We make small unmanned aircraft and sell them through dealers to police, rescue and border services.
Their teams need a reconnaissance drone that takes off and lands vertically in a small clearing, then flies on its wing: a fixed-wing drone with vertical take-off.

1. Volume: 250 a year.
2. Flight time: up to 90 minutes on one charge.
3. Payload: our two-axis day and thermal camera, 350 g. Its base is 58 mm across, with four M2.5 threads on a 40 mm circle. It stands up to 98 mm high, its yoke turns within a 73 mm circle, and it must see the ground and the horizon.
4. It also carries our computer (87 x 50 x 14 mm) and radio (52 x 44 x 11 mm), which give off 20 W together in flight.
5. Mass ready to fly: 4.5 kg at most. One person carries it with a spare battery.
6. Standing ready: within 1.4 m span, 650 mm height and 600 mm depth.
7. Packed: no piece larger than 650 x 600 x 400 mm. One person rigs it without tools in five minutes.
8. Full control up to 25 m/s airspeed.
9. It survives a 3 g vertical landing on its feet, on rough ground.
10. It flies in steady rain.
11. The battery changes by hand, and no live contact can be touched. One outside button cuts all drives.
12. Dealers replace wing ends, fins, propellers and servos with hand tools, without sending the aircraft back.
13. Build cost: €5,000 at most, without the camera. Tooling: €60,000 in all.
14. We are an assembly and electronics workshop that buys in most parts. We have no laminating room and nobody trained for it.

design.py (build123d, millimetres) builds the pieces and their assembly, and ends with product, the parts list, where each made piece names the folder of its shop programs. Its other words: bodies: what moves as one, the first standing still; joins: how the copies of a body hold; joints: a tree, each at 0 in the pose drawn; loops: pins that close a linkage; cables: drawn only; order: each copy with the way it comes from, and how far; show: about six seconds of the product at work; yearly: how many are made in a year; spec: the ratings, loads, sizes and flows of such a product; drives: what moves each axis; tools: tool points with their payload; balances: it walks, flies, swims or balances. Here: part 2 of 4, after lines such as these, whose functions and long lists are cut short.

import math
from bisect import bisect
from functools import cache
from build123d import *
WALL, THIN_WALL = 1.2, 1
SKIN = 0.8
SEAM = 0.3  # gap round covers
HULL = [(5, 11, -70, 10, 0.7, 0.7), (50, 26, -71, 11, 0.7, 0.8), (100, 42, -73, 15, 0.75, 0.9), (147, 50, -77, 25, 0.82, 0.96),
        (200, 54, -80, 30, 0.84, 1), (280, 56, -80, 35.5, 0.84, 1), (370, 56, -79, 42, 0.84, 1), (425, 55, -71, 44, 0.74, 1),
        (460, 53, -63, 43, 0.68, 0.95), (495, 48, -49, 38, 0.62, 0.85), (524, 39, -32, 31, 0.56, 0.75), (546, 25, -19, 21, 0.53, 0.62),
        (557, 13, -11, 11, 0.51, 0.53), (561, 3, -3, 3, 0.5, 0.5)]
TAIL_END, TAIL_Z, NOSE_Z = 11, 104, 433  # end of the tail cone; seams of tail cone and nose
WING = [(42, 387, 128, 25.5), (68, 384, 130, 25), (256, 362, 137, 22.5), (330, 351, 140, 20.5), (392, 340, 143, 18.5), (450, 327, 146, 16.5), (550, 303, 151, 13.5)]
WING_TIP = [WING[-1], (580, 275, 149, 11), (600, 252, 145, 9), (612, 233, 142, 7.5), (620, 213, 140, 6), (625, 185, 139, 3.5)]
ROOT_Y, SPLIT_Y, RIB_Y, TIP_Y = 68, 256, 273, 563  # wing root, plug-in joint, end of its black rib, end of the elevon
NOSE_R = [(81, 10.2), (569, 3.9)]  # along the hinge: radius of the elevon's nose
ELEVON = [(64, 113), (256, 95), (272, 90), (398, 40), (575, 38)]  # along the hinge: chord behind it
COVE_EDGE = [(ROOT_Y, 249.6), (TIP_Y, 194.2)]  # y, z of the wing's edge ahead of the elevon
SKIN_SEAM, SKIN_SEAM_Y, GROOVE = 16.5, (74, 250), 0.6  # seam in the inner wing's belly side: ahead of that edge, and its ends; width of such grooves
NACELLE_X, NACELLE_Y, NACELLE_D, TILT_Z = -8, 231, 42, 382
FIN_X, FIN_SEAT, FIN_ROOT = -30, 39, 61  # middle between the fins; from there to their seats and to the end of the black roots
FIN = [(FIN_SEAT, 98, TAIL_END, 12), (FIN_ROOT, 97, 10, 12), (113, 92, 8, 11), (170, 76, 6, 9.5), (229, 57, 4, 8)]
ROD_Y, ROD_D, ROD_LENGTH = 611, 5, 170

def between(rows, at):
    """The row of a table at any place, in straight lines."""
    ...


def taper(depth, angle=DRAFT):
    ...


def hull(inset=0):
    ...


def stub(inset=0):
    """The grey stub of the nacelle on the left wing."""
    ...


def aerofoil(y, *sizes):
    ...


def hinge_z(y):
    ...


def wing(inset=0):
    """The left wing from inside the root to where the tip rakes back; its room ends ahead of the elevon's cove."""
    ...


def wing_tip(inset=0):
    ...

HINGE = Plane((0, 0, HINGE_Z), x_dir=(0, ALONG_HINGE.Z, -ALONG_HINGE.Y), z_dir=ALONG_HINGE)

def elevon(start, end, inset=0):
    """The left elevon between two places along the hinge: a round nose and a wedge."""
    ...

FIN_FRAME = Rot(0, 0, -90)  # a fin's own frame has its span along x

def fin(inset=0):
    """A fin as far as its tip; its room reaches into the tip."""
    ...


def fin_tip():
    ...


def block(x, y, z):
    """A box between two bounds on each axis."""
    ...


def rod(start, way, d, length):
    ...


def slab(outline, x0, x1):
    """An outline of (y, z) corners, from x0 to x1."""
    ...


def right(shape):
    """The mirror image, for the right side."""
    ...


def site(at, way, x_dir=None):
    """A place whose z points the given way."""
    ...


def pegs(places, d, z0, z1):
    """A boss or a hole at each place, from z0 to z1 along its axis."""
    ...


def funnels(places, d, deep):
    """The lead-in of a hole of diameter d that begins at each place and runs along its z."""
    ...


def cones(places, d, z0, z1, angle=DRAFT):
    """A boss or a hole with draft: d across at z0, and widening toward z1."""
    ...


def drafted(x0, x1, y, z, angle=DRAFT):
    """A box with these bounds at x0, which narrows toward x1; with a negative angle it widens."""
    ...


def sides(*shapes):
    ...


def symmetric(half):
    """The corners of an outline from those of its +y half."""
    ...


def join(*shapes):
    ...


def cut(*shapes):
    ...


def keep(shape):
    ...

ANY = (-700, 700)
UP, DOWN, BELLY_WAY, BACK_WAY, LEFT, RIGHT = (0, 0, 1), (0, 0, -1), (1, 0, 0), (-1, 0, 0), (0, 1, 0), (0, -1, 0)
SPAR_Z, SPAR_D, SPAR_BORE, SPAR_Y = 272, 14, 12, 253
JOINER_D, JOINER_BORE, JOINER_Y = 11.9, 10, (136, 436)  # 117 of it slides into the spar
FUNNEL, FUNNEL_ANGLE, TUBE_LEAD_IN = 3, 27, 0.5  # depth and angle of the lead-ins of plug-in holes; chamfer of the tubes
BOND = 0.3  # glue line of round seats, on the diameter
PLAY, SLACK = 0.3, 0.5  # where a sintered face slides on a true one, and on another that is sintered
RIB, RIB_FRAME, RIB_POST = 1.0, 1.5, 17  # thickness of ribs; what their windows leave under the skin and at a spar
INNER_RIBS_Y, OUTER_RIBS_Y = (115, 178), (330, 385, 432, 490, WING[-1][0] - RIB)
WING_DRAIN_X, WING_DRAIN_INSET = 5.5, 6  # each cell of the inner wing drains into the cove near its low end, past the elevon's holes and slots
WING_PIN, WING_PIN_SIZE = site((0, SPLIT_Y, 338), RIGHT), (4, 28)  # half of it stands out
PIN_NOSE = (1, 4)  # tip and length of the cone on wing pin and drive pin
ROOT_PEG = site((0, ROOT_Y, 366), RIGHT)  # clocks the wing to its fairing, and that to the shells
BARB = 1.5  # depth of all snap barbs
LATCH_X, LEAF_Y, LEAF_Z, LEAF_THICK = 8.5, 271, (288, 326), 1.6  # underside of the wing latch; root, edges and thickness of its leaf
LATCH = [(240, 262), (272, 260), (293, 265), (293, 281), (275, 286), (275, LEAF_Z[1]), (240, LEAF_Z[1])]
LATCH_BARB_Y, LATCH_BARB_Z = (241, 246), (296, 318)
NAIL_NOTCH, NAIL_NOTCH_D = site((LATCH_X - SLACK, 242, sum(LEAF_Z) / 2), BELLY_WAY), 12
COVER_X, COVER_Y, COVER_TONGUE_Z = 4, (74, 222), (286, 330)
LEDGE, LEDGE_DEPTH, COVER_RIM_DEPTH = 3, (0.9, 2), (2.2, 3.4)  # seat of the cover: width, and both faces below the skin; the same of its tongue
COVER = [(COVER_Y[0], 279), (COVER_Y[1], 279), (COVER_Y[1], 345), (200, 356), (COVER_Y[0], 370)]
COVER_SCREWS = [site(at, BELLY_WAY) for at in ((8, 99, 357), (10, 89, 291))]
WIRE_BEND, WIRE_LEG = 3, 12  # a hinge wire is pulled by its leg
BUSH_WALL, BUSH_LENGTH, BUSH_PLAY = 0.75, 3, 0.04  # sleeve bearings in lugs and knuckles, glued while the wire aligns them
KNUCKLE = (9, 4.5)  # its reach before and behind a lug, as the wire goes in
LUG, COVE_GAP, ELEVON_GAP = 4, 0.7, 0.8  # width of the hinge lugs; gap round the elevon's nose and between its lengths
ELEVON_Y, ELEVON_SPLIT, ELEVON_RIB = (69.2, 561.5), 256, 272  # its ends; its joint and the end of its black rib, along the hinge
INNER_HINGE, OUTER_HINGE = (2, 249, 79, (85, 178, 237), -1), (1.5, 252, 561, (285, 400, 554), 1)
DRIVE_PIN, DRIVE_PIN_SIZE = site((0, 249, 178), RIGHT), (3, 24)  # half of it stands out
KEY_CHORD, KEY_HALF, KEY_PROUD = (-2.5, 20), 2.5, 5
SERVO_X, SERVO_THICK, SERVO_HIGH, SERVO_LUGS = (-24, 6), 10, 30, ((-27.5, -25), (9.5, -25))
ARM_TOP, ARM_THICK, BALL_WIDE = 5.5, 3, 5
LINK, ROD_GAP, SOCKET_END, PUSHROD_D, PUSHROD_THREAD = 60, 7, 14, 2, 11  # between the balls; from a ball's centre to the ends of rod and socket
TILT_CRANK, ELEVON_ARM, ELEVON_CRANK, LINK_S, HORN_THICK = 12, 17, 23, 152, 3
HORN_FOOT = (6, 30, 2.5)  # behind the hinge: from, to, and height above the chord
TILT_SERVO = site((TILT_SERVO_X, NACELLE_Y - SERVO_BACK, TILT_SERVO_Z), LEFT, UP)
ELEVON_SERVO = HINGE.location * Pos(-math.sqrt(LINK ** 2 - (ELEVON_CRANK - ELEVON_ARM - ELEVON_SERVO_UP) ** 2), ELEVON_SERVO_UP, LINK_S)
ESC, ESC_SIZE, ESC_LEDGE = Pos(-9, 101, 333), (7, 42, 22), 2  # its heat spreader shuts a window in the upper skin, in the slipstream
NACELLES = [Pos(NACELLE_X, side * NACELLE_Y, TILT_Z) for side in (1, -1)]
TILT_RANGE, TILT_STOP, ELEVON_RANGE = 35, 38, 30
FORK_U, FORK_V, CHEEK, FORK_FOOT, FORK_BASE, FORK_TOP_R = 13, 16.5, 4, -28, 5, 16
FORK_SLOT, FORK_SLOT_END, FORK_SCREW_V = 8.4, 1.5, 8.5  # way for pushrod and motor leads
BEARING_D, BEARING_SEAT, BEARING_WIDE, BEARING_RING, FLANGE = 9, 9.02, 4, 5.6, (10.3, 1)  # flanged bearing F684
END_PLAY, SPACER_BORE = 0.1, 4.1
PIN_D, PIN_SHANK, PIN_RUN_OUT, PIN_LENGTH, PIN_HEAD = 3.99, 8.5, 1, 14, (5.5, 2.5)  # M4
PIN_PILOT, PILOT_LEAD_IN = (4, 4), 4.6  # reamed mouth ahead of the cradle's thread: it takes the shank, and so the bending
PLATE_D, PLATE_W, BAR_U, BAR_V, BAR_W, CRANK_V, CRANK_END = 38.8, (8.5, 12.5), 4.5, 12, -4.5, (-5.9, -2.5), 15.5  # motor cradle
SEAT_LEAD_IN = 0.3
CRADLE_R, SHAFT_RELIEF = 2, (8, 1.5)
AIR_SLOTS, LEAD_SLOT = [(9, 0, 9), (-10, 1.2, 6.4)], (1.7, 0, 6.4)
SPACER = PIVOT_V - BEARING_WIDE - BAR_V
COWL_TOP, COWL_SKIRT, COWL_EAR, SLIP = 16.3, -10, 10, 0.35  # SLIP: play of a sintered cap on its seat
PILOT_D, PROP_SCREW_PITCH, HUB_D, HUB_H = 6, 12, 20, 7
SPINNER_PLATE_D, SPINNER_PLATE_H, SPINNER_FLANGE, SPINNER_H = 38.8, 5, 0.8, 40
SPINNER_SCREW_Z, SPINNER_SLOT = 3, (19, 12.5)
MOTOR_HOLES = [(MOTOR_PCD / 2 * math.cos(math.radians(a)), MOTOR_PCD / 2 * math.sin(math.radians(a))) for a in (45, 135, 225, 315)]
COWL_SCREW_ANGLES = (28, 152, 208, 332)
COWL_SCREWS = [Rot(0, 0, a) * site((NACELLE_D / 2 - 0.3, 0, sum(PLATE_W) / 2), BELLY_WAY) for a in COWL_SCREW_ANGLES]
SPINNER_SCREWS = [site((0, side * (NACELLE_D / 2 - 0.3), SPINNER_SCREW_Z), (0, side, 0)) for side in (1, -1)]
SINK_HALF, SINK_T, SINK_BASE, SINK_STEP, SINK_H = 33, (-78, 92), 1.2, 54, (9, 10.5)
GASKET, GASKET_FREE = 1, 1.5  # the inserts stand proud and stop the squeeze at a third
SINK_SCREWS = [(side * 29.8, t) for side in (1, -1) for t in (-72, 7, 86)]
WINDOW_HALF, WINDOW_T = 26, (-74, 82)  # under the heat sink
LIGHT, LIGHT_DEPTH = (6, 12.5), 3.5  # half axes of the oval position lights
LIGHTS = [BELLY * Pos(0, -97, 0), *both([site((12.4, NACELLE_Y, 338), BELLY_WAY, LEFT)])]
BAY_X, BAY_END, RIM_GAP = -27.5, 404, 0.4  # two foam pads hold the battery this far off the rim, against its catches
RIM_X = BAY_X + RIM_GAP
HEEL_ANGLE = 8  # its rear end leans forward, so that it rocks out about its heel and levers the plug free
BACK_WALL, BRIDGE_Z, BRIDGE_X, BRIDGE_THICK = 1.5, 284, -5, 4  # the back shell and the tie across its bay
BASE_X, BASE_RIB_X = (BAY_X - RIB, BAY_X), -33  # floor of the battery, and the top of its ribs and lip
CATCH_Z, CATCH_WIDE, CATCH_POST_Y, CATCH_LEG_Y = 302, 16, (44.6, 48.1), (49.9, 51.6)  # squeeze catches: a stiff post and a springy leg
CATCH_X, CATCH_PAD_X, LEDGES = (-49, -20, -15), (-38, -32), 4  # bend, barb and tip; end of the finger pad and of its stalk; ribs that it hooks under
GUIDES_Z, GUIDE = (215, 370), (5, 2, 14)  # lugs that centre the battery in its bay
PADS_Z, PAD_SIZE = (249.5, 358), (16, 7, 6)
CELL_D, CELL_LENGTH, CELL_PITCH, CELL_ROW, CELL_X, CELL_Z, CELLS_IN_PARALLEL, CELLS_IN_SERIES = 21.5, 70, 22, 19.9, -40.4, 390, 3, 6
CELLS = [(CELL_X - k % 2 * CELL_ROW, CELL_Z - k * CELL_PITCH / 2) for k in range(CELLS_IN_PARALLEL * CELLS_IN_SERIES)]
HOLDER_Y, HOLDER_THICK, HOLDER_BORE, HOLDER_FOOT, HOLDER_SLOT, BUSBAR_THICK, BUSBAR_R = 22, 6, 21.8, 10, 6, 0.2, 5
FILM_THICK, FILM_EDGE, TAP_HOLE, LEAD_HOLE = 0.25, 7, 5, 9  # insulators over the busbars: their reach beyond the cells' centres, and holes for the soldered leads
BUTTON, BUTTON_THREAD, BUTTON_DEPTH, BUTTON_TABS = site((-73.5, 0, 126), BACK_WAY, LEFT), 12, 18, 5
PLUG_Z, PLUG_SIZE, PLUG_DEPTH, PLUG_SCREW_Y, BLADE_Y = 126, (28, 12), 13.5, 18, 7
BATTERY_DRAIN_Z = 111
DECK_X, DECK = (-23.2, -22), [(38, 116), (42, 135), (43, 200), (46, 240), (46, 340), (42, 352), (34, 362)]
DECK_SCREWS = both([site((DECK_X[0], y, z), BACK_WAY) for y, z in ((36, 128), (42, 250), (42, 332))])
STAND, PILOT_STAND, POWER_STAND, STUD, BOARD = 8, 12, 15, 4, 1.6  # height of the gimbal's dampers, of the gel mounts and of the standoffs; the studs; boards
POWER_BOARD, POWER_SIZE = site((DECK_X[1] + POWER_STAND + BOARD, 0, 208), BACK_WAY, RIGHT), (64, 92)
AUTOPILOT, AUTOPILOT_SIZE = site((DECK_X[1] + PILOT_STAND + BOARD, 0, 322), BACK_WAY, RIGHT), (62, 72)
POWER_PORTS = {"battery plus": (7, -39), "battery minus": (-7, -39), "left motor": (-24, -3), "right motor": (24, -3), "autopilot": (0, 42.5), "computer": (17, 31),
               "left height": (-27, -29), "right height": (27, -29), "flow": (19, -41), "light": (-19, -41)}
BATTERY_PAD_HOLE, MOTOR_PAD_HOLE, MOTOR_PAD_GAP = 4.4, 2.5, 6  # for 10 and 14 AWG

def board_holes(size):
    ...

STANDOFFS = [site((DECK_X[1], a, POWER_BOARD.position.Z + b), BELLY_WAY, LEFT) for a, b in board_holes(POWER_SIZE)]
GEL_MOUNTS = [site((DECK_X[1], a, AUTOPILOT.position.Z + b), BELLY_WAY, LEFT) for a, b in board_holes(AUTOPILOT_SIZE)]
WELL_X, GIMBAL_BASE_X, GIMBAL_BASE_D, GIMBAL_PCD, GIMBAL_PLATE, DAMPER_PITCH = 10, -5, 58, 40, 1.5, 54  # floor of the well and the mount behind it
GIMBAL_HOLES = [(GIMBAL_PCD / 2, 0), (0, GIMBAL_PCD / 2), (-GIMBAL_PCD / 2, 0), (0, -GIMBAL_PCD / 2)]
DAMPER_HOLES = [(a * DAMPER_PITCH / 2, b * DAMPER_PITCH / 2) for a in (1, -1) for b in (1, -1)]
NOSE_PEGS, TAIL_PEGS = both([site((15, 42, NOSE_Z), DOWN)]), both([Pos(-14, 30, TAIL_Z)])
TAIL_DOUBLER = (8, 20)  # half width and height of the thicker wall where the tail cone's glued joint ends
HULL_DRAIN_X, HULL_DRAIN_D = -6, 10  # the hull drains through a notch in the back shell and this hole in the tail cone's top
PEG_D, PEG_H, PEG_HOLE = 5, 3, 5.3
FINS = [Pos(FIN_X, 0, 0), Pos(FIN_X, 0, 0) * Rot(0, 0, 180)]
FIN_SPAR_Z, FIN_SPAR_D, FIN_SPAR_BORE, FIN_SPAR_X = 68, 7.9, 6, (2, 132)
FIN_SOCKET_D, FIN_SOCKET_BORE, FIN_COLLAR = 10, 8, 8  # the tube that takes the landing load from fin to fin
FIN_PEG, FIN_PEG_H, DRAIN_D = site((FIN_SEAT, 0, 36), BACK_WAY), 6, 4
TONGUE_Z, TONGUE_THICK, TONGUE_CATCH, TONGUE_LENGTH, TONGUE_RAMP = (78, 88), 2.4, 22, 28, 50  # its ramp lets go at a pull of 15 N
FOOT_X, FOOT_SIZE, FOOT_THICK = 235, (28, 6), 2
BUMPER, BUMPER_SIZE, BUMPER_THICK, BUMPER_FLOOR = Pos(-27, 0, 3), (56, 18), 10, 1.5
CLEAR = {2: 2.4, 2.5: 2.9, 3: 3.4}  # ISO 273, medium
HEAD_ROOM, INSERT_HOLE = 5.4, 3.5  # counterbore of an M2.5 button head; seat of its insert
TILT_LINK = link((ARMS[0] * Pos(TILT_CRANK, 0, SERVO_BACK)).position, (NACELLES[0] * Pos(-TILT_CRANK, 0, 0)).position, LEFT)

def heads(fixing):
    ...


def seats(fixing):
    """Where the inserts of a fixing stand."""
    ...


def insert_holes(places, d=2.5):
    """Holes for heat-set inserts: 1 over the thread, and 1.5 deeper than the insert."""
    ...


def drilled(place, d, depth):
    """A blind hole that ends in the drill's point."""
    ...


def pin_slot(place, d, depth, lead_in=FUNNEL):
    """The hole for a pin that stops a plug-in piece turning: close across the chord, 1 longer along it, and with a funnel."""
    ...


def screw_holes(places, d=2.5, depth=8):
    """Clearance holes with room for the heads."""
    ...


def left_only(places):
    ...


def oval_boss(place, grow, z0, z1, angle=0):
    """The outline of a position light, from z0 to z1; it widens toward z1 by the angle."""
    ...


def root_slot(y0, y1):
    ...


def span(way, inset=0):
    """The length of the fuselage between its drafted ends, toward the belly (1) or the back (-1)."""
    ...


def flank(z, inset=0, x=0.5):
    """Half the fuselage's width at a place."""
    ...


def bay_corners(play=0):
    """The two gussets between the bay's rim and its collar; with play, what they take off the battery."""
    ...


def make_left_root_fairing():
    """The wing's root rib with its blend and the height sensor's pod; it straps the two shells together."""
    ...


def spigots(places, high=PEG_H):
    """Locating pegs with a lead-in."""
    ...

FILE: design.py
def make_sink_gasket():
    with BuildPart() as gasket:
        with BuildSketch():
            with Locations((0, sum(SINK_T) / 2)):
                RectangleRounded(2 * SINK_HALF + 2, SINK_T[1] - SINK_T[0], 1)
            with Locations((0, sum(WINDOW_T) / 2)):
                RectangleRounded(2 * WINDOW_HALF, WINDOW_T[1] - WINDOW_T[0], 1, mode=Mode.SUBTRACT)
            with Locations(*SINK_SCREWS):
                Circle(INSERT_HOLE / 2, mode=Mode.SUBTRACT)
        extrude(amount=GASKET_FREE)
    return gasket.part


DECK_HOLES = [(p.position.Y, p.position.Z) for p in (*DECK_SCREWS, *STANDOFFS, *GEL_MOUNTS, *heads("plug"))]
DECK_WINDOWS = [(146, 62, 18), (168, 47, 36), (208, 72, 73), (270, 76, 31), (323, 72, 56)]  # z, width, height


def make_deck():
    with BuildPart() as deck:
        with BuildSketch() as outline:
            Polygon(*symmetric(DECK), align=None)
            fillet(outline.vertices(), 5)
            for z, wide, high in DECK_WINDOWS:
                with Locations((0, z)):
                    RectangleRounded(wide, high, 5, mode=Mode.SUBTRACT)
            with Locations((0, PLUG_Z)):
                RectangleRounded(PLUG_SIZE[0] + 0.6, PLUG_SIZE[1] + 0.6, 1, mode=Mode.SUBTRACT)
            with Locations(*DECK_HOLES):
                Circle(CLEAR[2.5] / 2, mode=Mode.SUBTRACT)
        extrude(amount=DECK_X[1] - DECK_X[0])
    return deck.part


def make_battery_pad():
    with BuildPart() as pad:
        with BuildSketch():
            RectangleRounded(*PAD_SIZE[:2], 1)
        extrude(amount=PAD_SIZE[2])
    return pad.part


def make_gimbal_plate():
    with BuildPart() as plate:
        with BuildSketch():
            RectangleRounded(DAMPER_PITCH + 9, DAMPER_PITCH + 9, 4.5)
            Circle(13, mode=Mode.SUBTRACT)
            with Locations(*GIMBAL_HOLES, *DAMPER_HOLES):
                Circle(CLEAR[2.5] / 2, mode=Mode.SUBTRACT)
            with PolarLocations(24, 4, 45):
                Circle(7, mode=Mode.SUBTRACT)
        extrude(amount=GIMBAL_PLATE)
    return plate.part


def bare_board(size, wire_holes=()):
    with BuildPart() as board:
        with BuildSketch():
            RectangleRounded(*size, 3)
            with Locations(*board_holes(size)):
                Circle(2.7 / 2, mode=Mode.SUBTRACT)
            for at, d in wire_holes:
                with Locations(at):
                    Circle(d / 2, mode=Mode.SUBTRACT)
        extrude(amount=BOARD)
    return board.part


def make_power_board():
    motor_pads = [(x, y + way * MOTOR_PAD_GAP / 2) for x, y in (POWER_PORTS["left motor"], POWER_PORTS["right motor"]) for way in (1, -1)]
    return bare_board(POWER_SIZE, [*((POWER_PORTS[f"battery {pole}"], BATTERY_PAD_HOLE) for pole in ("plus", "minus")), *((at, MOTOR_PAD_HOLE) for at in motor_pads)])


def make_autopilot():
    return bare_board(AUTOPILOT_SIZE)


# ---------------------------------------------------------------- Tail
@cache
def make_tail_cone():
    half, catch, floor = FIN[0][3] / 2 + SEAM, FIN_SEAT - TONGUE_CATCH, BUMPER.position.Z + BUMPER_THICK
    guide = (-TONGUE_THICK / 2 - BARB, TONGUE_THICK / 2 + PLAY)
    with BuildPart() as room:  # walls, ribs and bosses
        join(hull(THIN_WALL))
        keep(block(ANY, ANY, (floor + BUMPER_FLOOR, TAIL_Z - THIN_WALL)))
        cut(block((RIM_X - TAIL_DOUBLER[0], RIM_X + TAIL_DOUBLER[0]), ANY, (TAIL_Z - TAIL_DOUBLER[1], TAIL_Z)) - hull(2 * WALL))
        for place in FINS:  # backing of each fin's seat, the collar of its socket, the boss for its peg and the guide of its tongue
            cut(place * block((FIN_SEAT - 1.5, 99), (-half - THIN_WALL, half + THIN_WALL), ANY), place * rod((FIN_SEAT, 0, FIN_SPAR_Z), BACK_WAY, 2 * half, FIN_COLLAR))
            cut(*pegs([place * FIN_PEG], PEG_D + 3.6, 0, FIN_PEG_H), place * block((catch, 99), (guide[0] - WALL, guide[1] + WALL), (TONGUE_Z[0] - 1.7, TONGUE_Z[1] + 1.7)))
    with BuildPart() as cone:
        join(hull())
        keep(block(ANY, ANY, (TAIL_END, TAIL_Z + 3)))
        cut(span(1), span(-1), room.part)
        cut(block((-99, RIM_X), ANY, (TAIL_Z + taper(RIM_X), 200)))
        for place in FINS:
            cut(place * block((FIN_SEAT, 99), (-half, half), (0, FIN[0][1] + SEAM)), pin_slot(place * FIN_PEG, PEG_D, FIN_PEG_H + 1, FUNNEL / 2))
            cut(*funnels([place * site((FIN_SEAT, 0, FIN_SPAR_Z), BACK_WAY)], FIN_SOCKET_D + BOND, 1))
            cut(place * block((catch - 1, 99), guide, (TONGUE_Z[0] - SLACK, TONGUE_Z[1] + SLACK)))
        cut(rod((-99, 0, FIN_SPAR_Z), BELLY_WAY, FIN_SOCKET_D + BOND, 198), rod((-44, 0, TAIL_Z - 3), UP, 44, 7), *pegs([BUMPER], DRAIN_D, 0, 15))
        cut(rod((HULL_DRAIN_X, 0, TAIL_Z - 3), UP, HULL_DRAIN_D, 7))
        with BuildSketch(Plane(BUMPER)):  # seat of the bumper
            SlotOverall(*(size + BOND for size in BUMPER_SIZE))
        extrude(amount=BUMPER_THICK, mode=Mode.SUBTRACT)
        join(*spigots(TAIL_PEGS))
    return cone.part


def make_tail_bumper():
    with BuildPart() as bumper:
        with BuildSketch():
            SlotOverall(*BUMPER_SIZE)
            Circle(DRAIN_D, mode=Mode.SUBTRACT)
        extrude(amount=BUMPER_THICK)
    return bumper.part


def rib_windows(rows, y, end, post):
    """The two openings in a rib at y, through which the powder is brushed and blown out. They leave a frame under the skin, and a post on the spar's line."""
    window = Solid.extrude(Face(aerofoil(y - 1, *between(rows, y)[1:], SKIN + RIB_FRAME, end)), (0, RIB + 2, 0))
    return (window - block(ANY, ANY, (post - RIB_POST / 2, post + RIB_POST / 2))).solids()


@cache
def make_fin_root():
    face, ramp, tip = TONGUE_THICK / 2, 1 / math.tan(math.radians(TONGUE_RAMP)), FIN_SEAT - TONGUE_LENGTH
    foot = FIN_SEAT - TONGUE_CATCH + PLAY * ramp  # where the ramp leaves the tongue
    with BuildPart() as room:  # walls, ribs and bosses
        join(fin(WALL))
        keep(block((FIN_SEAT + 2, 99), ANY, ANY))
        cut(rod((0, 0, FIN_SPAR_Z), BELLY_WAY, FIN_SPAR_D + 2.4, 99))
    with BuildPart() as root:
        join(fin())
        keep(block((0, FIN_ROOT), ANY, ANY))
        cut(room.part)
        cut(rod((0, 0, FIN_SPAR_Z), BELLY_WAY, FIN_SPAR_D + BOND, 99))
        join(*spigots([FIN_PEG], FIN_PEG_H))
        with BuildSketch(Plane.XY.offset(TONGUE_Z[0])):  # snap tongue
            crest = foot - BARB * ramp
            Polygon((FIN_SEAT + 1, -face), (FIN_SEAT + 1, face), (foot, face), (crest, face + BARB), (crest - 0.8, face + BARB), (tip, face - 0.6), (tip, -face), align=None)
        extrude(amount=TONGUE_Z[1] - TONGUE_Z[0])
    return root.part


@cache
def make_fin():
    with BuildPart() as room:  # walls, ribs and bosses
        join(fin(SKIN))
        keep(block((FIN_ROOT + RIB, 300), ANY, ANY))
        join(*(FIN_FRAME * window for window in rib_windows(FIN, FIN_ROOT, 28, FIN_SPAR_Z)))
        cut(block((FIN_SPAR_X[1] - 6, FIN_SPAR_X[1] - 2), ANY, (FIN_SPAR_Z - 9, 99)))
    with BuildPart() as blade:
        join(fin(), fin_tip())
        keep(block((FIN_ROOT, 300), ANY, ANY))
        with BuildSketch(Plane.XY.offset(FOOT_THICK)):  # heel for the foot pad
            with Locations((FOOT_X, 0)):
                SlotOverall(*FOOT_SIZE)
        extrude(amount=10, taper=8)
        cut(room.part)
        cut(rod((0, 0, FIN_SPAR_Z), BELLY_WAY, FIN_SPAR_D + BOND, FIN_SPAR_X[1] + 1))
        with BuildSketch(Plane((FOOT_X, 0, 0))):  # way out for the powder, under the foot pad
            SlotOverall(10, 2)
        extrude(amount=14, mode=Mode.SUBTRACT)
    return blade.part


def make_fin_foot():
    with BuildPart() as foot:
        with BuildSketch():
            SlotOverall(*FOOT_SIZE)
        extrude(amount=FOOT_THICK)
    return foot.part


# ---------------------------------------------------------------- Wings
def grown(outline, by, x0, x1):
    with BuildPart() as prism:
        with BuildSketch(Plane.YZ.offset(x0)):
            Polygon(*outline, align=None)
            offset(amount=by)
        extrude(amount=x1 - x0, dir=BELLY_WAY)
    return prism.part


def cove():
    """The room that the elevon takes out of the wing."""
    s0, s1 = 40, 600
    round_part = HINGE * Solid.make_cone(between(NOSE_R, s0)[1] + COVE_GAP, between(NOSE_R, s1)[1] + COVE_GAP, s1 - s0, Plane((0, 0, s0)))
    return [round_part & block(ANY, (0, TIP_Y), ANY), slab([between(COVE_EDGE, 0), (0, 100), (TIP_Y, 100), COVE_EDGE[1]], -30, 30)]


def lug_radius(s):
    return min(3.2, between(NOSE_R, s)[1] - 1.4)


def on_hinge(s, way):
    """A place on the hinge whose z points the way in which the wire goes in."""
    return HINGE.location * site((0, 0, s), (0, 0, way), BELLY_WAY)


def bush_places(hinge):
    """The seated ends of a hinge's bushes, with z toward their free ends: those in the lugs, and those in the knuckles just before them."""
    *_, lugs, way = hinge
    return [on_hinge(s + way * (LUG / 2 - BUSH_LENGTH), way) for s in lugs], [on_hinge(s - way * (LUG / 2 + SLACK + BUSH_LENGTH), way) for s in lugs]


def bush_seats(places, d):
    return pegs(places, d + 2 * BUSH_WALL + BOND, 0, BUSH_LENGTH + 0.2)


def hinge_lugs(hinge):
    d, *_, stations, way = hinge
    with BuildPart() as lugs:
        for s in stations:
            with BuildSketch(HINGE.offset(s - LUG / 2)):
                Circle(lug_radius(s))
                Rectangle(between(NOSE_R, s)[1] + 1.6, 2 * lug_radius(s), align=(Align.MAX, Align.CENTER))
                Circle((d + SLACK) / 2, mode=Mode.SUBTRACT)
            extrude(amount=LUG)
        cut(*bush_seats(bush_places(hinge)[0], d))
    return lugs.part.solids()


def servo_webs(servo):
    """Webs that tie a servo's two bosses to each other and to the skin."""
    (front, z), (back, _) = SERVO_LUGS
    seat, under = servo.position.X - 1, servo.position.X - SERVO_THICK / 2 - SLACK
    webs = [servo * block((x - RIB / 2, x + RIB / 2), (-30, 30), (z - 12, z + 12)) & block((-30, seat), ANY, ANY) for x in (front, back)]
    return [*webs, servo * block((front, back), (-30, 30), (z - RIB / 2, z + RIB / 2)) & block((-30, under), ANY, ANY)]


def esc_outline(grow, x0, x1):
    return ESC * block((x0, x1), *((-size / 2 - grow, size / 2 + grow) for size in ESC_SIZE[1:]))


def skin_seam(wide):
    """A strip along the seam ahead of the inner elevon, on the belly side."""
    edge = [(y, between(COVE_EDGE, y)[1] + SKIN_SEAM) for y in SKIN_SEAM_Y]
    return grown([*((y, z - 0.1) for y, z in edge), *((y, z + 0.1) for y, z in edge[::-1])], wide / 2 - 0.1, COVER_X, 30)


def barb_pocket(grow):
    return block((LATCH_X - SLACK - BARB - PLAY - grow, 20), (LATCH_BARB_Y[0] - grow, LATCH_BARB_Y[1] + PLAY + grow), (LATCH_BARB_Z[0] - SLACK - grow, LATCH_BARB_Z[1] + SLACK + grow))


@cache
def make_left_inner_wing():
    nacelle, seat, floor, pin_depth = NACELLES[0], TILT_Z + FORK_FOOT, LATCH_X - SLACK, WING_PIN_SIZE[1] / 2 + 1
    servo_seats, cover_seats = left_only([*seats("servo"), *seats("controller")]), left_only([*seats("cover front"), *seats("cover rear")])
    with BuildPart() as room:  # walls, ribs and bosses
        join(wing(SKIN))
        keep(block(ANY, (ROOT_Y + WALL, SPLIT_Y - WALL), ANY))
        join(stub(RIB))
        cut(block(ANY, (NACELLE_Y - NACELLE_D / 2 - 1, 300), (seat - 3, 400)), *pegs(left_only(seats("fork")), 8, -9, 0))
        cut(*pegs(servo_seats, 6, -20, 0), *pegs(cover_seats, 7, -20, 0), esc_outline(1.5, -10, 1))
        cut(*servo_webs(TILT_SERVO), *servo_webs(ELEVON_SERVO))
        cut(grown(LATCH, SLACK + RIB, floor - RIB, 30), barb_pocket(1.5), *pegs([NAIL_NOTCH], NAIL_NOTCH_D + 2 * RIB, -RIB, 10))
        cut(oval_boss(LIGHTS[1], WALL, -LIGHT_DEPTH - RIB, 5), *pegs([WING_PIN], 7.6, 0, pin_depth + RIB), *pegs([WING_PIN], 10.6, 0, FUNNEL))
        cut(*(block(ANY, (y, y + RIB), (200, COVER[0][1] - 1)) for y in INNER_RIBS_Y), block((-20, -6), (INNER_RIBS_Y[1], INNER_RIBS_Y[1] + RIB), (200, 400)))
        cut(rod((0, ROOT_Y, SPAR_Z), LEFT, SPAR_D + 2.4, 5), rod((0, SPAR_Y - 5, SPAR_Z), LEFT, SPAR_D + 2.4, 10))
        cut(grown(COVER, SEAM + 1.5, COVER_X - 1, 30) - wing(LEDGE_DEPTH[1]))  # the cover's seat
        cut(skin_seam(GROOVE + 2 * SKIN) - wing(LEDGE_DEPTH[1]))
        cut(block((COVER_X + 1, 30), (0, COVER_Y[1]), (COVER[0][1] - 1.2, COVER[0][1])))  # web under the bay's rear edge
        cut(block((COVER_X + 1, 30), (COVER_Y[1] - 8, COVER_Y[1] + 10), (SPAR_Z - 3, COVER[0][1] + LEDGE - 0.5)))  # ties the bay's corner to the spar
        cut(ELEVON_SERVO * block((-17, 17), (6, 30), (-4.5, ARM_TOP + 3.5)))  # rim of the servo arm's slot
    with BuildPart() as inner:
        join(wing())
        keep(block(ANY, (ROOT_Y, SPLIT_Y), ANY))
        join(stub())
        for tool in cove():
            cut(tool)
        cut(room.part)
        cut(grown(COVER, SEAM, COVER_X, 30) - wing(LEDGE_DEPTH[0]), skin_seam(GROOVE) - wing(LEDGE_DEPTH[0]))
        cut(grown(COVER, -LEDGE, COVER_X, 30), grown(LATCH, SLACK, floor, 30))
        cut(barb_pocket(0), *pegs([NAIL_NOTCH], NAIL_NOTCH_D, 0, 10), esc_outline(PLAY, 0, 2), esc_outline(-ESC_LEDGE, -10, 1))
        # pocket of the tilt fork, open at its corners, and room for the cowl
        cut(nacelle * block((-FORK_U - PLAY, FORK_U + PLAY), (-FORK_V - PLAY, FORK_V + PLAY), (FORK_FOOT, 0)))
        cut(*(nacelle * block(u, v, (FORK_FOOT, 0)) for u in ((-30, -FORK_U + 2), (FORK_U - 2, 30)) for v in ((-FORK_V - 2, -10), (10, FORK_V + 2))))
        cut(nacelle * Rot(0, 0, 90) * Solid.make_sphere(NACELLE_D / 2 + 0.7), nacelle * block((-TILT_CRANK - 5, FORK_SLOT_END + 4), (-FORK_SLOT / 2, FORK_SLOT / 2), (FORK_FOOT - 10, 0)))
        cut(*insert_holes(left_only(seats("fork")), 3), *insert_holes(servo_seats, 2), *insert_holes(cover_seats))
        cut(rod((0, 0, SPAR_Z), LEFT, SPAR_D + BOND, SPAR_Y + BOND), rod((0, 0, SPAR_Z), LEFT, SPAR_BORE + SLACK, 300), *funnels([site((0, SPLIT_Y, SPAR_Z), RIGHT)], SPAR_BORE + SLACK, 2))
        cut(root_slot(ROOT_Y - 1, ROOT_Y + 3), pin_slot(WING_PIN, WING_PIN_SIZE[0], pin_depth), *pegs(TILT_LINK[:1], 6, 0, 30))
        cut(oval_boss(LIGHTS[1], BOND / 2, -LIGHT_DEPTH, 5), *pegs([LIGHTS[1]], 4, -8, 0), ELEVON_SERVO * block((-15, 15), (4, 30), (-3, ARM_TOP + 2)))
        cut(*(rod((WING_DRAIN_X, y - WING_DRAIN_INSET, hinge_z(y)), UP, DRAIN_D, 14) for y in (*INNER_RIBS_Y, SPLIT_Y - WALL)))
        join(*hinge_lugs(INNER_HINGE), *spigots([ROOT_PEG]))
    return inner.part


@cache
def make_left_bay_cover():
    """It lies on a ledge all round. A rim stiffens it and fits the opening, and a long tongue holds its outer end down."""
    rim = LEDGE + PLAY
    with BuildPart() as room:  # walls, ribs and bosses
        join(wing(SKIN))
        cut(*pegs(COVER_SCREWS, 8, -10, 10))
        cut(grown(COVER, -rim, 0, 30) - grown(COVER, -rim - RIB, -1, 31) - wing(COVER_RIM_DEPTH[1]))
        cut((block((0, 30), (COVER_Y[1] - rim - RIB / 2, COVER_Y[1] - 1), COVER_TONGUE_Z) & wing(COVER_RIM_DEPTH[0])) - wing(COVER_RIM_DEPTH[1]))
    with BuildPart() as cover:
        join(wing(), stub())
        keep(slab(COVER, COVER_X, 30))
        cut(room.part)
        cut(*screw_holes(COVER_SCREWS))
    return cover.part


def pin_seat(place, size):
    """The hole in which the rear half of a guide pin is glued."""
    return pegs([place], size[0] + BOND, -size[1] / 2, 2)[0]


@cache
def make_left_root_rib():
    """The outer wing's end rib. Its latch is a leaf that a finger nail lifts with 6 N."""
    floor, (toe, hook), depth = LATCH_X - RIB, LATCH_BARB_Y, LATCH_X - SLACK - BARB
    with BuildPart() as room:  # walls, ribs and bosses
        join(wing(SKIN))
        keep(block(ANY, (SPLIT_Y + 2, RIB_Y + 1), ANY))
        cut(rod((0, 0, SPAR_Z), LEFT, JOINER_D + 2.4, 300), *pegs([WING_PIN], 7, -30, 0), grown(LATCH, 1.5, LATCH_X, 30) & block(ANY, (LEAF_Y, 300), ANY))
        cut(block((floor - RIB, 30), ANY, (LEAF_Z[0] - 2, LEAF_Z[1] + 2)), block(ANY, (LEAF_Y, LEAF_Y + RIB), LEAF_Z))
    with BuildPart() as rib:
        join(wing())
        keep(block(ANY, (SPLIT_Y, RIB_Y), ANY) + slab(LATCH, LATCH_X, 30))
        for tool in cove():
            cut(tool)
        cut(room.part)
        cut(rod((0, 0, SPAR_Z), LEFT, JOINER_D + BOND, 300), pin_seat(WING_PIN, WING_PIN_SIZE))
        cut(wing(LEAF_THICK) & block((floor, 30), (200, LEAF_Y), (LEAF_Z[0] - SLACK, LEAF_Z[1] + SLACK)))  # room under the leaf and a slit each side
        cut(*(block((floor, 30), (200, LEAF_Y), slit) for slit in ((LEAF_Z[0] - 0.8, LEAF_Z[0]), (LEAF_Z[1], LEAF_Z[1] + 0.8))))
        with BuildSketch(Plane.XY.offset(LATCH_BARB_Z[0])):  # barb with its lead-in
            top = LATCH_X + LEAF_THICK
            Polygon((top, hook), (depth, hook), (depth, hook - 1), (top, toe - 0.5), align=None)
        extrude(amount=LATCH_BARB_Z[1] - LATCH_BARB_Z[0], dir=UP)
    return rib.part


@cache
def make_left_outer_wing():
    socket = WING_TIP[3][2] - 1
    with BuildPart() as room:  # walls, ribs and bosses
        join(wing(SKIN))
        keep(block(ANY, (RIB_Y + RIB, OUTER_RIBS_Y[-1]), ANY))
        cut(*(block(ANY, (y, y + RIB), ANY) for y in OUTER_RIBS_Y[:-1]))
        join(*(window for y in (RIB_Y, *OUTER_RIBS_Y) for window in rib_windows(WING, y, hinge_z(y) + 14, SPAR_Z)))
        cut(grown(LATCH, 1.5, LATCH_X - BOND / 2 - RIB, 30))
        cut(*(rod((0, y - 2, SPAR_Z), LEFT, JOINER_D + 2.4, 6) for y in OUTER_RIBS_Y[:3]))
    with BuildPart() as outer:
        join(wing(), wing_tip())
        keep(block(ANY, (RIB_Y, 700), ANY))
        with BuildSketch(Plane.XY.offset(socket)):  # socket of the tip rod
            with Locations((0, ROD_Y)):
                Circle(ROD_D / 2 + 1.8)
        extrude(amount=62, taper=1.5)
        for tool in cove():
            cut(tool)
        cut(room.part)
        cut((wing_tip(WALL) & block(ANY, (WING_TIP[0][0] + 0.2, WING_TIP[2][0] - 1), ANY)) - block(ANY, (0, TIP_Y + RIB), (0, hinge_z(TIP_Y) + 9)))
        cut(grown(LATCH, SEAM, LATCH_X - BOND / 2, 30), rod((0, 0, SPAR_Z), LEFT, JOINER_D + BOND, JOINER_Y[1] + 2), rod((0, ROD_Y, 0), UP, ROD_D + BOND, ROD_LENGTH))
        cut(*(HINGE * rod((0, 0, y - 25), BACK_WAY, 4, 16) for y in OUTER_RIBS_Y), rod((0, TIP_Y - 1, 182), LEFT, 4, 5))  # each cell is blown through from a hole in the cove
        join(*hinge_lugs(OUTER_HINGE))
    return outer.part


def along_hinge(c, t, s):
    return HINGE * block(c, t, s)

def elevon_length(start, end, hinge, solid=(), open_end=False):
    """A hollow length of the elevon, with a knuckle and a slot at each of the wing's lugs that it passes, and a rib at the middle one."""
    d, leg, tip, lugs, way = hinge
    lugs, bushes = ([], []) if open_end else (lugs, bush_places(hinge)[1])
    with BuildPart() as room:  # walls, ribs and bosses
        join(elevon(start + RIB, end + (1 if open_end else -RIB), SKIN))
        keep(block(ANY, (ELEVON_Y[0] + RIB, ELEVON_Y[1] - RIB), ANY))
        knuckles = [along_hinge((-12, 5.5), ANY, sorted((s - way * KNUCKLE[0], s + way * KNUCKLE[1]))) for s in lugs]
        for shape in (*solid, *knuckles, *(along_hinge((0, 120), ANY, (s - RIB / 2, s + RIB / 2)) for s in lugs[1:-1])):
            cut(shape)
    with BuildPart() as length:
        join(elevon(start, end))
        keep(block(ANY, ELEVON_Y, ANY))
        cut(room.part)
        cut(*pegs([on_hinge(leg, way)], d + SLACK, -8, abs(tip - leg) + 1), *bush_seats(bushes, d))
        for s in lugs:
            slot, r = (s - LUG / 2 - SLACK, s + LUG / 2 + SLACK), lug_radius(s) + SLACK
            cut(along_hinge((-12, 0), ANY, slot), HINGE * rod((0, 0, slot[0]), UP, 2 * r, LUG + 2 * SLACK))
            cut(*(HINGE.location * Rot(0, 0, side * ELEVON_RANGE) * block((-12, 0), (-r, r), slot) for side in (1, -1)))  # room for the lug's neck at full throw
            cut(*funnels([on_hinge(s - way * KNUCKLE[0], way)], d + SLACK, FUNNEL), *funnels([on_hinge(s + way * (LUG / 2 + SLACK), way)], d + SLACK, 1))
        for a, b in zip(lugs, lugs[1:]):  # ways out for the powder, hidden in the cove
            cut(*(HINGE * rod((0, 0, s), BACK_WAY, 4.5, 12) for s in (a + 14, (a + b) / 2, b - 14)))
    return length.part


def leg_groove(hinge, wall=0):
    """The groove for the leg of a hinge wire; with a wall, its boss."""
    d, s, *_, way = hinge
    half = (d + PLAY) / 2 + wall
    return [along_hinge((-wall, long + wall), (-half, half), sorted((s - 2 * way, s + way * deep))) for long, deep in ((WIRE_LEG + SLACK, half), (WIRE_BEND + 1, WIRE_BEND + half))]


def coupling_key(socket=False):
    """The key on the elevon rib, with a tapered tip; or its socket, with a tapered mouth."""
    tip, middle = ELEVON_SPLIT - KEY_PROUD - ELEVON_GAP * socket, sum(KEY_CHORD) / 2
    start, end = (ELEVON_SPLIT - ELEVON_GAP - 1.5, ELEVON_SPLIT) if socket else (tip + 1, tip)
    with BuildPart() as key:
        with BuildSketch(HINGE.offset(start)) as section:
            with Locations((middle, 0)):
                RectangleRounded(KEY_CHORD[1] - KEY_CHORD[0] + 4 * SLACK * socket, 2 * (KEY_HALF + SLACK * socket), 1.5)
        extrude(amount=(tip if socket else ELEVON_SPLIT + RIB / 2) - start)
        extrude(section.sketch, amount=end - start, taper=-FUNNEL_ANGLE if socket else FUNNEL_ANGLE)
    return key.part


HORN = HINGE.location * Pos(0, 0, LINK_S - BALL_WIDE / 2 - HORN_THICK)


@cache
def make_left_inner_elevon():
    horn_block = HORN * block((-12, HORN_FOOT[1] + 2), (HORN_FOOT[2] - 1.5, 20), (-1.5, HORN_THICK + 1.5))
    horn_rib = HORN * block((-12, 2 * HORN_FOOT[1]), ANY, (0.7, HORN_THICK - 0.7))
    socket_boss = along_hinge((KEY_CHORD[0] - 2.5, KEY_CHORD[1] + 2.5), (-KEY_HALF - 2, KEY_HALF + 2), (ELEVON_SPLIT - KEY_PROUD - 2, ELEVON_SPLIT))
    depth = DRIVE_PIN_SIZE[1] / 2 + 1
    bosses = [horn_block, horn_rib, socket_boss, *pegs([DRIVE_PIN], 6.6, -2, depth + RIB), *pegs([DRIVE_PIN], 9.6, -2, FUNNEL), *leg_groove(INNER_HINGE, RIB)]
    with BuildPart() as inner:
        join(elevon_length(ELEVON[0][0], ELEVON_SPLIT - ELEVON_GAP, INNER_HINGE, bosses))
        cut(HORN * block((HORN_FOOT[0] - BOND, HORN_FOOT[1] + BOND), (HORN_FOOT[2], 20), (-BOND / 2, HORN_THICK + BOND / 2)))
        cut(pin_slot(DRIVE_PIN, DRIVE_PIN_SIZE[0], depth), coupling_key(socket=True))
        cut(*leg_groove(INNER_HINGE))
    return inner.part


@cache
def make_left_elevon_rib():
    d, leg, *_, way = OUTER_HINGE
    with BuildPart() as rib:
        join(elevon_length(ELEVON_SPLIT, ELEVON_RIB, OUTER_HINGE, pegs([DRIVE_PIN], 7, -DRIVE_PIN_SIZE[1] / 2 - 2, 0), open_end=True), coupling_key())
        cut(pin_seat(DRIVE_PIN, DRIVE_PIN_SIZE), *pegs([on_hinge(leg, way)], d + SLACK, -2, 10))
        cut(*leg_groove(OUTER_HINGE))
    return rib.part


@cache
def make_left_outer_elevon():
    with BuildPart() as outer:
        join(elevon_length(ELEVON_RIB, ELEVON[-1][0], OUTER_HINGE))
        cut(elevon(ELEVON_RIB - 1, ELEVON_RIB + 2, SKIN + RIB_FRAME))  # its root is open for the powder
    return outer.part


def make_right_root_fairing():
    return right(make_left_root_fairing())


def make_right_inner_wing():
    return right(make_left_inner_wing())


def make_right_bay_cover():
    return right(make_left_bay_cover())


def make_right_root_rib():
    return right(make_left_root_rib())


def make_right_outer_wing():
    return right(make_left_outer_wing())


def make_right_inner_elevon():
    return right(make_left_inner_elevon())


def make_right_elevon_rib():
    return right(make_left_elevon_rib())


def make_right_outer_elevon():
    return right(make_left_outer_elevon())


def make_elevon_horn():
    front, back, foot = HORN_FOOT
    with BuildPart() as horn:
        with BuildSketch() as outline:
            Polygon((front, foot), (back, foot), (back, 8), (2, ELEVON_CRANK + 3.5), (-3.5, ELEVON_CRANK + 3.5), (-3.5, ELEVON_CRANK - 3), (front, 10.5), align=None)
            fillet(outline.vertices(), 2)
            with Locations((0, ELEVON_CRANK)):
                Circle(1, mode=Mode.SUBTRACT)  # M2
        extrude(amount=HORN_THICK)
    return horn.part


def wire_length(d, length):
    with BuildPart() as wire:
        Cylinder(d / 2, length, align=(Align.CENTER, Align.CENTER, Align.MIN))
        chamfer(wire.edges().filter_by(GeomType.CIRCLE), 0.2)
    return wire.part


def hinge_wire(d, leg, tip, *_):
    length = abs(tip - leg)
    with BuildPart() as wire:
        with BuildLine(Plane.XZ):
            FilletPolyline((0, length), (0, 0), (WIRE_LEG, 0), radius=WIRE_BEND)
        with BuildSketch(Plane.XY.offset(length)):
            Circle(d / 2)
        sweep()
        chamfer(wire.edges().sort_by(Axis.Z)[-1], 0.2)
    return wire.part


def make_inner_hinge_wire():
    return hinge_wire(*INNER_HINGE)


def make_outer_hinge_wire():
    return hinge_wire(*OUTER_HINGE)


def guide_pin(d, length):
    with BuildPart() as pin:
        Cylinder(d / 2, length)
        with BuildSketch(Plane.XZ):
            Polygon((PIN_NOSE[0] / 2, length / 2), (d / 2, length / 2 - PIN_NOSE[1]), (d / 2, length / 2), align=None)
        revolve(axis=Axis.Z, mode=Mode.SUBTRACT)
    return pin.part


def make_wing_pin():
    return guide_pin(*WING_PIN_SIZE)


def make_drive_pin():
    return guide_pin(*DRIVE_PIN_SIZE)


def make_pushrod():  # M2 at both ends
    return wire_length(PUSHROD_D, LINK - 2 * ROD_GAP)


# ---------------------------------------------------------------- Nacelle
def fork_shoulder(u):
    """Height of the fork's sloping shoulders, which stop the cradle."""
    return (PLATE_W[0] - u * math.sin(math.radians(TILT_STOP))) / math.cos(math.radians(TILT_STOP))


def make_tilt_fork():
    with BuildPart() as fork:
        with BuildSketch(Plane.XZ) as cheek:
            Polygon((-FORK_U, FORK_FOOT), (FORK_U, FORK_FOOT), (FORK_U, fork_shoulder(FORK_U)), (0, fork_shoulder(0)), (-FORK_U, fork_shoulder(FORK_U)), align=None)
            fillet(cheek.vertices().sort_by(Axis.Y)[-1], FORK_TOP_R)
            Circle(BEARING_SEAT / 2, mode=Mode.SUBTRACT)  # reamed in line, with room for retaining compound
        extrude(amount=FORK_V, both=True)
        chamfer([e for e in fork.edges().filter_by(GeomType.CIRCLE) if e.is_closed], SEAT_LEAD_IN)
        with Locations((0, 0, FORK_FOOT + FORK_BASE)):
            Box(3 * FORK_U, 2 * (FORK_V - CHEEK), 50, align=(Align.CENTER, Align.CENTER, Align.MIN), mode=Mode.SUBTRACT)
        with BuildSketch(Plane.XY.offset(FORK_FOOT)):
            with Locations((FORK_SLOT_END - FORK_U, 0)):
                SlotCenterToCenter(2 * FORK_U, FORK_SLOT)
            with Locations((0, FORK_SCREW_V), (0, -FORK_SCREW_V)):
                Circle(CLEAR[3] / 2)
        extrude(amount=FORK_BASE, mode=Mode.SUBTRACT)
    return fork.part


CRADLE_BAR = [(BAR_U, -BAR_V), (BAR_U, BAR_V), (-BAR_U, BAR_V), (-BAR_U, CRANK_V[1]), (-CRANK_END, CRANK_V[1]), (-CRANK_END, CRANK_V[0]), (-BAR_U, CRANK_V[0]), (-BAR_U, -BAR_V)]
COWL_TAP_DEPTH, TAP_RUN_ON = 6, 1.5  # drilled depth
TAP_DRILL = {2: 1.6, 4: 3.3}


def tapped(place, d, depth):
    """A blind thread at its major diameter, with the tap drill running on 1.5 mm and more."""
    return [*pegs([place], d, TAP_RUN_ON - depth, 1), *drilled(place, TAP_DRILL[d], depth)]


def cradle_bar():
    with BuildSketch() as bar:
        Polygon(*CRADLE_BAR, align=None)
        fillet([v for v in bar.vertices() if abs(v.X + BAR_U) < 0.1 and abs(v.Y) < BAR_V - 1], CRADLE_R)
    return bar.sketch


def open_slot(u, v, wide):
    """A slot from its round end out to the nearer rim."""
    with BuildSketch() as slot:
        SlotCenterPoint((u + math.copysign(PLATE_D / 2, u), v), (u, v), wide)
    return slot.sketch


def make_motor_cradle():
    with BuildPart() as cradle:
        with BuildSketch(Plane.XY.offset(PLATE_W[0])):
            Circle(PLATE_D / 2)
            with Locations(*MOTOR_HOLES):
                Circle(CLEAR[3] / 2, mode=Mode.SUBTRACT)
            for slot in AIR_SLOTS:
                add(open_slot(*slot), mode=Mode.SUBTRACT)
        extrude(amount=PLATE_W[1] - PLATE_W[0])
        with BuildSketch(Plane.XY.offset(BAR_W)):
            add(cradle_bar())
            add(open_slot(*LEAD_SLOT), mode=Mode.SUBTRACT)
        extrude(amount=PLATE_W[0] - BAR_W)
        with Locations((0, 0, PLATE_W[1])):
            Hole(SHAFT_RELIEF[0] / 2, SHAFT_RELIEF[1])
        with Locations(*(site((0, side * BAR_V, 0), (0, side, 0)) for side in (1, -1))):  # M4 behind a reamed mouth
            CounterSinkHole(PIN_PILOT[0] / 2, PILOT_LEAD_IN / 2, BAR_V, 90)
        for angle in COWL_SCREW_ANGLES:
            cut(*tapped(Rot(0, 0, angle) * site((PLATE_D / 2, 0, sum(PLATE_W) / 2), BELLY_WAY), 2, COWL_TAP_DEPTH))
        cut(rod((-TILT_CRANK, CRANK_V[0] - 1, 0), LEFT, 2, 6))  # M2 for the ball link
    return cradle.part


PIN_SOCKET, PIN_CHAMFER = (2, 1.8, 2.4), 0.5  # key, depth of the socket and of its pilot; lead of the thread


def make_pivot_pin():
    with BuildPart() as pin:
        with BuildSketch(Plane.XZ):
            Polygon((0, -PIN_LENGTH), (PIN_D / 2 - PIN_CHAMFER, -PIN_LENGTH), (PIN_D / 2, PIN_CHAMFER - PIN_LENGTH),
                    (PIN_D / 2, 0), (PIN_HEAD[0] / 2, 0), (PIN_HEAD[0] / 2, PIN_HEAD[1]), (0, PIN_HEAD[1]), align=None)
        revolve(axis=Axis.Z)
        with BuildSketch(Plane.XY.offset(PIN_HEAD[1])):
            RegularPolygon(PIN_SOCKET[0] / 2, 6, major_radius=False)
        extrude(amount=-PIN_SOCKET[1], mode=Mode.SUBTRACT)
        cut(*drilled(Pos(0, 0, PIN_HEAD[1]), PIN_SOCKET[0], PIN_SOCKET[2]))
    return pin.part


def make_pivot_spacer():
    return make_tube(BEARING_RING, SPACER_BORE, SPACER)


def make_cowl():
    outer, inner = NACELLE_D / 2, (PLATE_D + SLIP) / 2
    with BuildPart() as cowl:
        with BuildSketch(Plane.XZ):
            for r, mode in ((outer, Mode.ADD), (inner, Mode.SUBTRACT)):
                Circle(r, mode=mode)
            Rectangle(outer, -COWL_SKIRT, align=(Align.MIN, Align.MAX), mode=Mode.INTERSECT)
            with Locations((inner, 0)):
                Rectangle(outer - inner, COWL_TOP, align=Align.MIN)
        revolve(axis=Axis.Z)
        cut(*sides(block(ANY, (BAR_V, 30), (-30, PLATE_W[0]))), block((-30, 0), (-3.2, 3.2), (-30, -4)))  # room for the fork and the pushrod
        with BuildSketch(Plane.XZ.offset(FORK_V + 0.5)) as ear:
            Circle(COWL_EAR)
            Rectangle(2 * COWL_EAR, PLATE_W[0], align=(Align.CENTER, Align.MIN))
            Circle(FLANGE[0] / 2 + 2 * SLACK, mode=Mode.SUBTRACT)  # clear of the bearing's flange
        ears = extrude(ear.sketch, amount=5, mode=Mode.PRIVATE) & rod((0, 0, PLATE_W[0]), DOWN, NACELLE_D, 30)
        add(sides(ears))
        cut(*pegs(COWL_SCREWS, CLEAR[2], -3, 1), *pegs(COWL_SCREWS, 4.2, 0, 2))
    return cowl.part


SPINNER_LIGHTENING = (13.5, 9, (35, 145, 215, 325))  # radius, size and angles of the holes


def make_spinner_plate():
    with BuildPart() as plate:
        Cylinder(NACELLE_D / 2, SPINNER_FLANGE, align=(Align.CENTER, Align.CENTER, Align.MIN))
        Cylinder(SPINNER_PLATE_D / 2, SPINNER_PLATE_H, align=(Align.CENTER, Align.CENTER, Align.MIN))
        chamfer(plate.edges().group_by(Axis.Z)[-1], 0.3)
        Hole(PILOT_D / 2)
        with GridLocations(PROP_SCREW_PITCH, 0, 2, 1):
            Hole(CLEAR[3] / 2)
        for angle in SPINNER_LIGHTENING[2]:
            with PolarLocations(SPINNER_LIGHTENING[0], 1, angle):
                Hole(SPINNER_LIGHTENING[1] / 2)
        for side in (1, -1):
            cut(*tapped(site((0, side * SPINNER_PLATE_D / 2, SPINNER_SCREW_Z), (0, side, 0)), 2, COWL_TAP_DEPTH))
    return plate.part


def make_spinner():
    outer, inner = NACELLE_D / 2, (SPINNER_PLATE_D + SLIP) / 2
    with BuildPart() as spinner:
        with BuildSketch(Plane.XZ):
            with BuildLine():
                Polyline((inner, 6), (inner, SPINNER_FLANGE), (outer, SPINNER_FLANGE), (outer, 6))
                for r, top in ((outer, SPINNER_H), (inner, SPINNER_H - 1.8)):
                    Bezier((r, 6), (r, 18), (0.45 * r, top), (0, top))
                Line((0, SPINNER_H), (0, SPINNER_H - 1.8))
            make_face()
        revolve(axis=Axis.Z)
        with BuildSketch(Plane.YZ):
            RectangleRounded(SPINNER_SLOT[0], 2 * SPINNER_SLOT[1], 2)
        extrude(amount=NACELLE_D, both=True, mode=Mode.SUBTRACT)
        cut(*pegs(SPINNER_SCREWS, CLEAR[2], -3, 1), *pegs(SPINNER_SCREWS, 4.2, 0, 2))
    return spinner.part


# ---------------------------------------------------------------- Battery
def bay(inset):
    """The battery's length between its drafted ends, from the rim to the back."""
    heel, toe, deep = TAIL_Z + taper(RIM_X) + SEAM + inset, BAY_END - SEAM - inset, 70
    corners = [(BAY_X, heel), (BAY_X, toe), (BAY_X - deep, toe - taper(deep)), (BAY_X - deep, heel + taper(deep, HEEL_ANGLE))]
    return Solid.extrude(Face(Wire.make_polygon([(x, -90, z) for x, z in corners])), (0, 180, 0))


@cache
def battery_cover_form():
    """The battery cover's solid body, and its room."""
    with BuildPart() as body:
        join(hull())
        keep(bay(0))
        cut(*cones([BUTTON], 15, 0, 6))
    with BuildPart() as room:  # walls and the button's boss
        join(hull(WALL))
        keep(bay(WALL))
        cut(*cones([BUTTON], 15 + 2 * WALL, -2, 6))
        join(*pegs([BUTTON], 12.2, -5, 1), *sides(drafted(CATCH_PAD_X[0] - SLACK, BAY_X, (45, 70), (CATCH_Z - CATCH_WIDE / 2 - SLACK, CATCH_Z + CATCH_WIDE / 2 + SLACK), -3)))
        join(*bay_corners(RIM_GAP))
    return body.part, room.part


@cache
def make_battery_cover():
    body, room = battery_cover_form()
    with BuildPart() as cover:  # its ends have draft
        join(body)
        cut(room)
    return cover.part


def battery_catch():
    """The left catch: 10 N on its pad draws the barb clear, and the floor's edge stops it before it is overbent."""
    (inner, post), (leg, face), (bend, barb, tip), (pad_end, stalk) = CATCH_POST_Y, CATCH_LEG_Y, CATCH_X, CATCH_PAD_X
    stiff, pad, hook, pad_start = post - inner, between(HULL, CATCH_Z)[1] - 1, face + PLAY + BARB, BAY_X - SLACK
    with BuildPart() as catch:
        with BuildSketch(Plane.XY.offset(CATCH_Z)) as outline:
            Polygon((BASE_X[1], inner), (BASE_X[1], post), (bend + stiff, post), (bend + stiff, leg), (tip, leg), (tip, face - 0.5), (barb + 1, hook), (barb, hook), (barb, face),
                    (pad_start, face), (pad_start, pad), (pad_end, pad - 0.5), (pad_end, pad - 2), (stalk, pad - 2), (stalk, face), (bend, face), (bend, inner), align=None)
            fillet(outline.vertices().group_by(Axis.X)[0], 2)
            fillet(outline.vertices().filter_by_position(Axis.X, bend + stiff - 0.1, bend + stiff + 0.1), 0.8)
        extrude(amount=CATCH_WIDE / 2, both=True)
    return catch.part


@cache
def make_battery_base():
    """A ribbed tray whose lip is glued into the cover; it carries the cells, the socket and both catches."""
    fit, ribs = WALL + BOND / 2, [z - CELL_PITCH / 2 for _, z in CELLS[:-2:2]]
    with BuildPart() as room:
        join(hull(fit + RIB))
        keep(bay(fit + RIB) & block((BASE_RIB_X - 1, BASE_X[0]), ANY, ANY))
        cut(*(block(ANY, ANY, (z - RIB / 2, z + RIB / 2)) for z in ribs))
        cut(*sides(block(ANY, (PLUG_SCREW_Y, 70), (PLUG_Z - RIB, PLUG_Z + RIB)), block(ANY, (CATCH_POST_Y[0], 70), (CATCH_Z - CELL_PITCH / 2, CATCH_Z + CELL_PITCH / 2))))
    with BuildPart() as base:
        join(hull(fit))
        keep(bay(fit) & block((BASE_RIB_X, BASE_X[1]), ANY, ANY))
        cut(room.part)
        cut(*bay_corners(RIM_GAP), rod((BASE_RIB_X, 0, BATTERY_DRAIN_Z), BELLY_WAY, DRAIN_D, 10))
        join(*pegs(seats("socket"), 7, -5.5, 0))
        for z in GUIDES_Z:
            rim = flank(z, BACK_WALL, RIM_X) - PLAY
            join(*sides(drafted(BASE_X[0], BASE_X[0] + GUIDE[0], (rim - GUIDE[1], rim), (z - GUIDE[2] / 2, z + GUIDE[2] / 2), 3)))
        cut(*pegs(seats("socket"), INSERT_HOLE, -5.5, 1), *sides(block(ANY, (CATCH_POST_Y[1], 70), (CATCH_Z - CATCH_WIDE / 2 - 0.7, CATCH_Z + CATCH_WIDE / 2 + 0.7))))
        cut(block((-40, 0), *((middle - size / 2 - PLAY, middle + size / 2 + PLAY) for middle, size in zip((0, PLUG_Z), PLUG_SIZE))))
        join(*sides(battery_catch()))
    return base.part


def make_cell_holder():
    """Rings that hold the cells 0.5 apart; they are open toward their neighbours in the row."""
    rows, wall = (CELLS[::2], CELLS[1::2]), BASE_X[0] - CELL_X
    with BuildPart() as holder:
        with BuildSketch():
            with Locations(*CELLS):
                Circle(wall)
            with Locations(*rows[0]):
                Rectangle(wall, HOLDER_FOOT, align=(Align.MIN, Align.CENTER))
            Polygon(rows[0][0], rows[1][0], rows[1][-1], rows[0][-1], align=None)
            with Locations(*CELLS):
                Circle(HOLDER_BORE / 2, mode=Mode.SUBTRACT)
            with Locations(*((x, z + CELL_PITCH / 2) for x, z in CELLS[2:])):
                Rectangle(HOLDER_SLOT, CELL_PITCH / 2, mode=Mode.SUBTRACT)
        extrude(amount=HOLDER_THICK)
    return holder.part


def busbar(corners):
    with BuildPart() as bar:
        with BuildSketch():
            Polygon(*corners, align=None)
            offset(amount=BUSBAR_R)
        extrude(amount=BUSBAR_THICK)
    return bar.part


def make_busbar():  # joins two groups of three cells
    return busbar([(0, 0), (2 * CELL_PITCH, 0), (2.5 * CELL_PITCH, CELL_ROW), (CELL_PITCH / 2, CELL_ROW)])


def make_end_busbar():
    return busbar([(0, 0), (CELL_PITCH, 0), (CELL_PITCH / 2, CELL_ROW)])


def busbar_place(group, side):
    """A busbar begins at the first cell of its group, and lies on the cells' left or right ends."""
    x, z = CELLS[group * CELLS_IN_PARALLEL]
    facing = 1 if group % 2 == 0 else -1
    return site((x, side * CELL_LENGTH / 2 - facing * BUSBAR_THICK * (facing != side), z), (0, facing, 0), DOWN)


BUSBARS = [(0, 1), (2, 1), (4, 1), (1, -1), (3, -1)]  # first group of cells, side
END_BUSBARS = [(0, -1), (5, -1)]
POLES = [(-52, CELLS[1][1]), (-57, CELLS[-2][1])]  # where the main leads are soldered to the end busbars


def tap_point(first):
    """Where the balancer's lead is soldered to a busbar."""
    return CELL_X - 2 * first, (CELLS[first * CELLS_IN_PARALLEL][1] + CELLS[(first + 2) * CELLS_IN_PARALLEL - 1][1]) / 2


def insulator(side):
    """A self-adhesive film between one side's busbars and the leads that pass them."""
    with BuildPart() as film:
        with BuildSketch():
            Polygon(CELLS[0], CELLS[1], CELLS[-1], CELLS[-2], align=None)
            offset(amount=FILM_EDGE)
            with Locations(*(tap_point(first) for first, at in BUSBARS if at == side)):
                Circle(TAP_HOLE / 2, mode=Mode.SUBTRACT)
            if side < 0:
                with Locations(*POLES):
                    Circle(LEAD_HOLE / 2, mode=Mode.SUBTRACT)
        extrude(amount=FILM_THICK)
    return film.part


def make_left_insulator():
    return insulator(1)


def make_right_insulator():
    return insulator(-1)


# ---------------------------------------------------------------- Bought parts
ON_FACE = (Align.CENTER, Align.CENTER, Align.MIN)
UNDER_FACE = (Align.CENTER, Align.CENTER, Align.MAX)
HEADS = {"ISO4762 M2": (3.8, 2, 1.5), "ISO4762 M3": (5.5, 3, 2.5), "ISO7380 M2.5": (4.7, 1.4, 1.5), "ISO7045 M2": (4, 1.6, 1.2)}  # across, high, socket
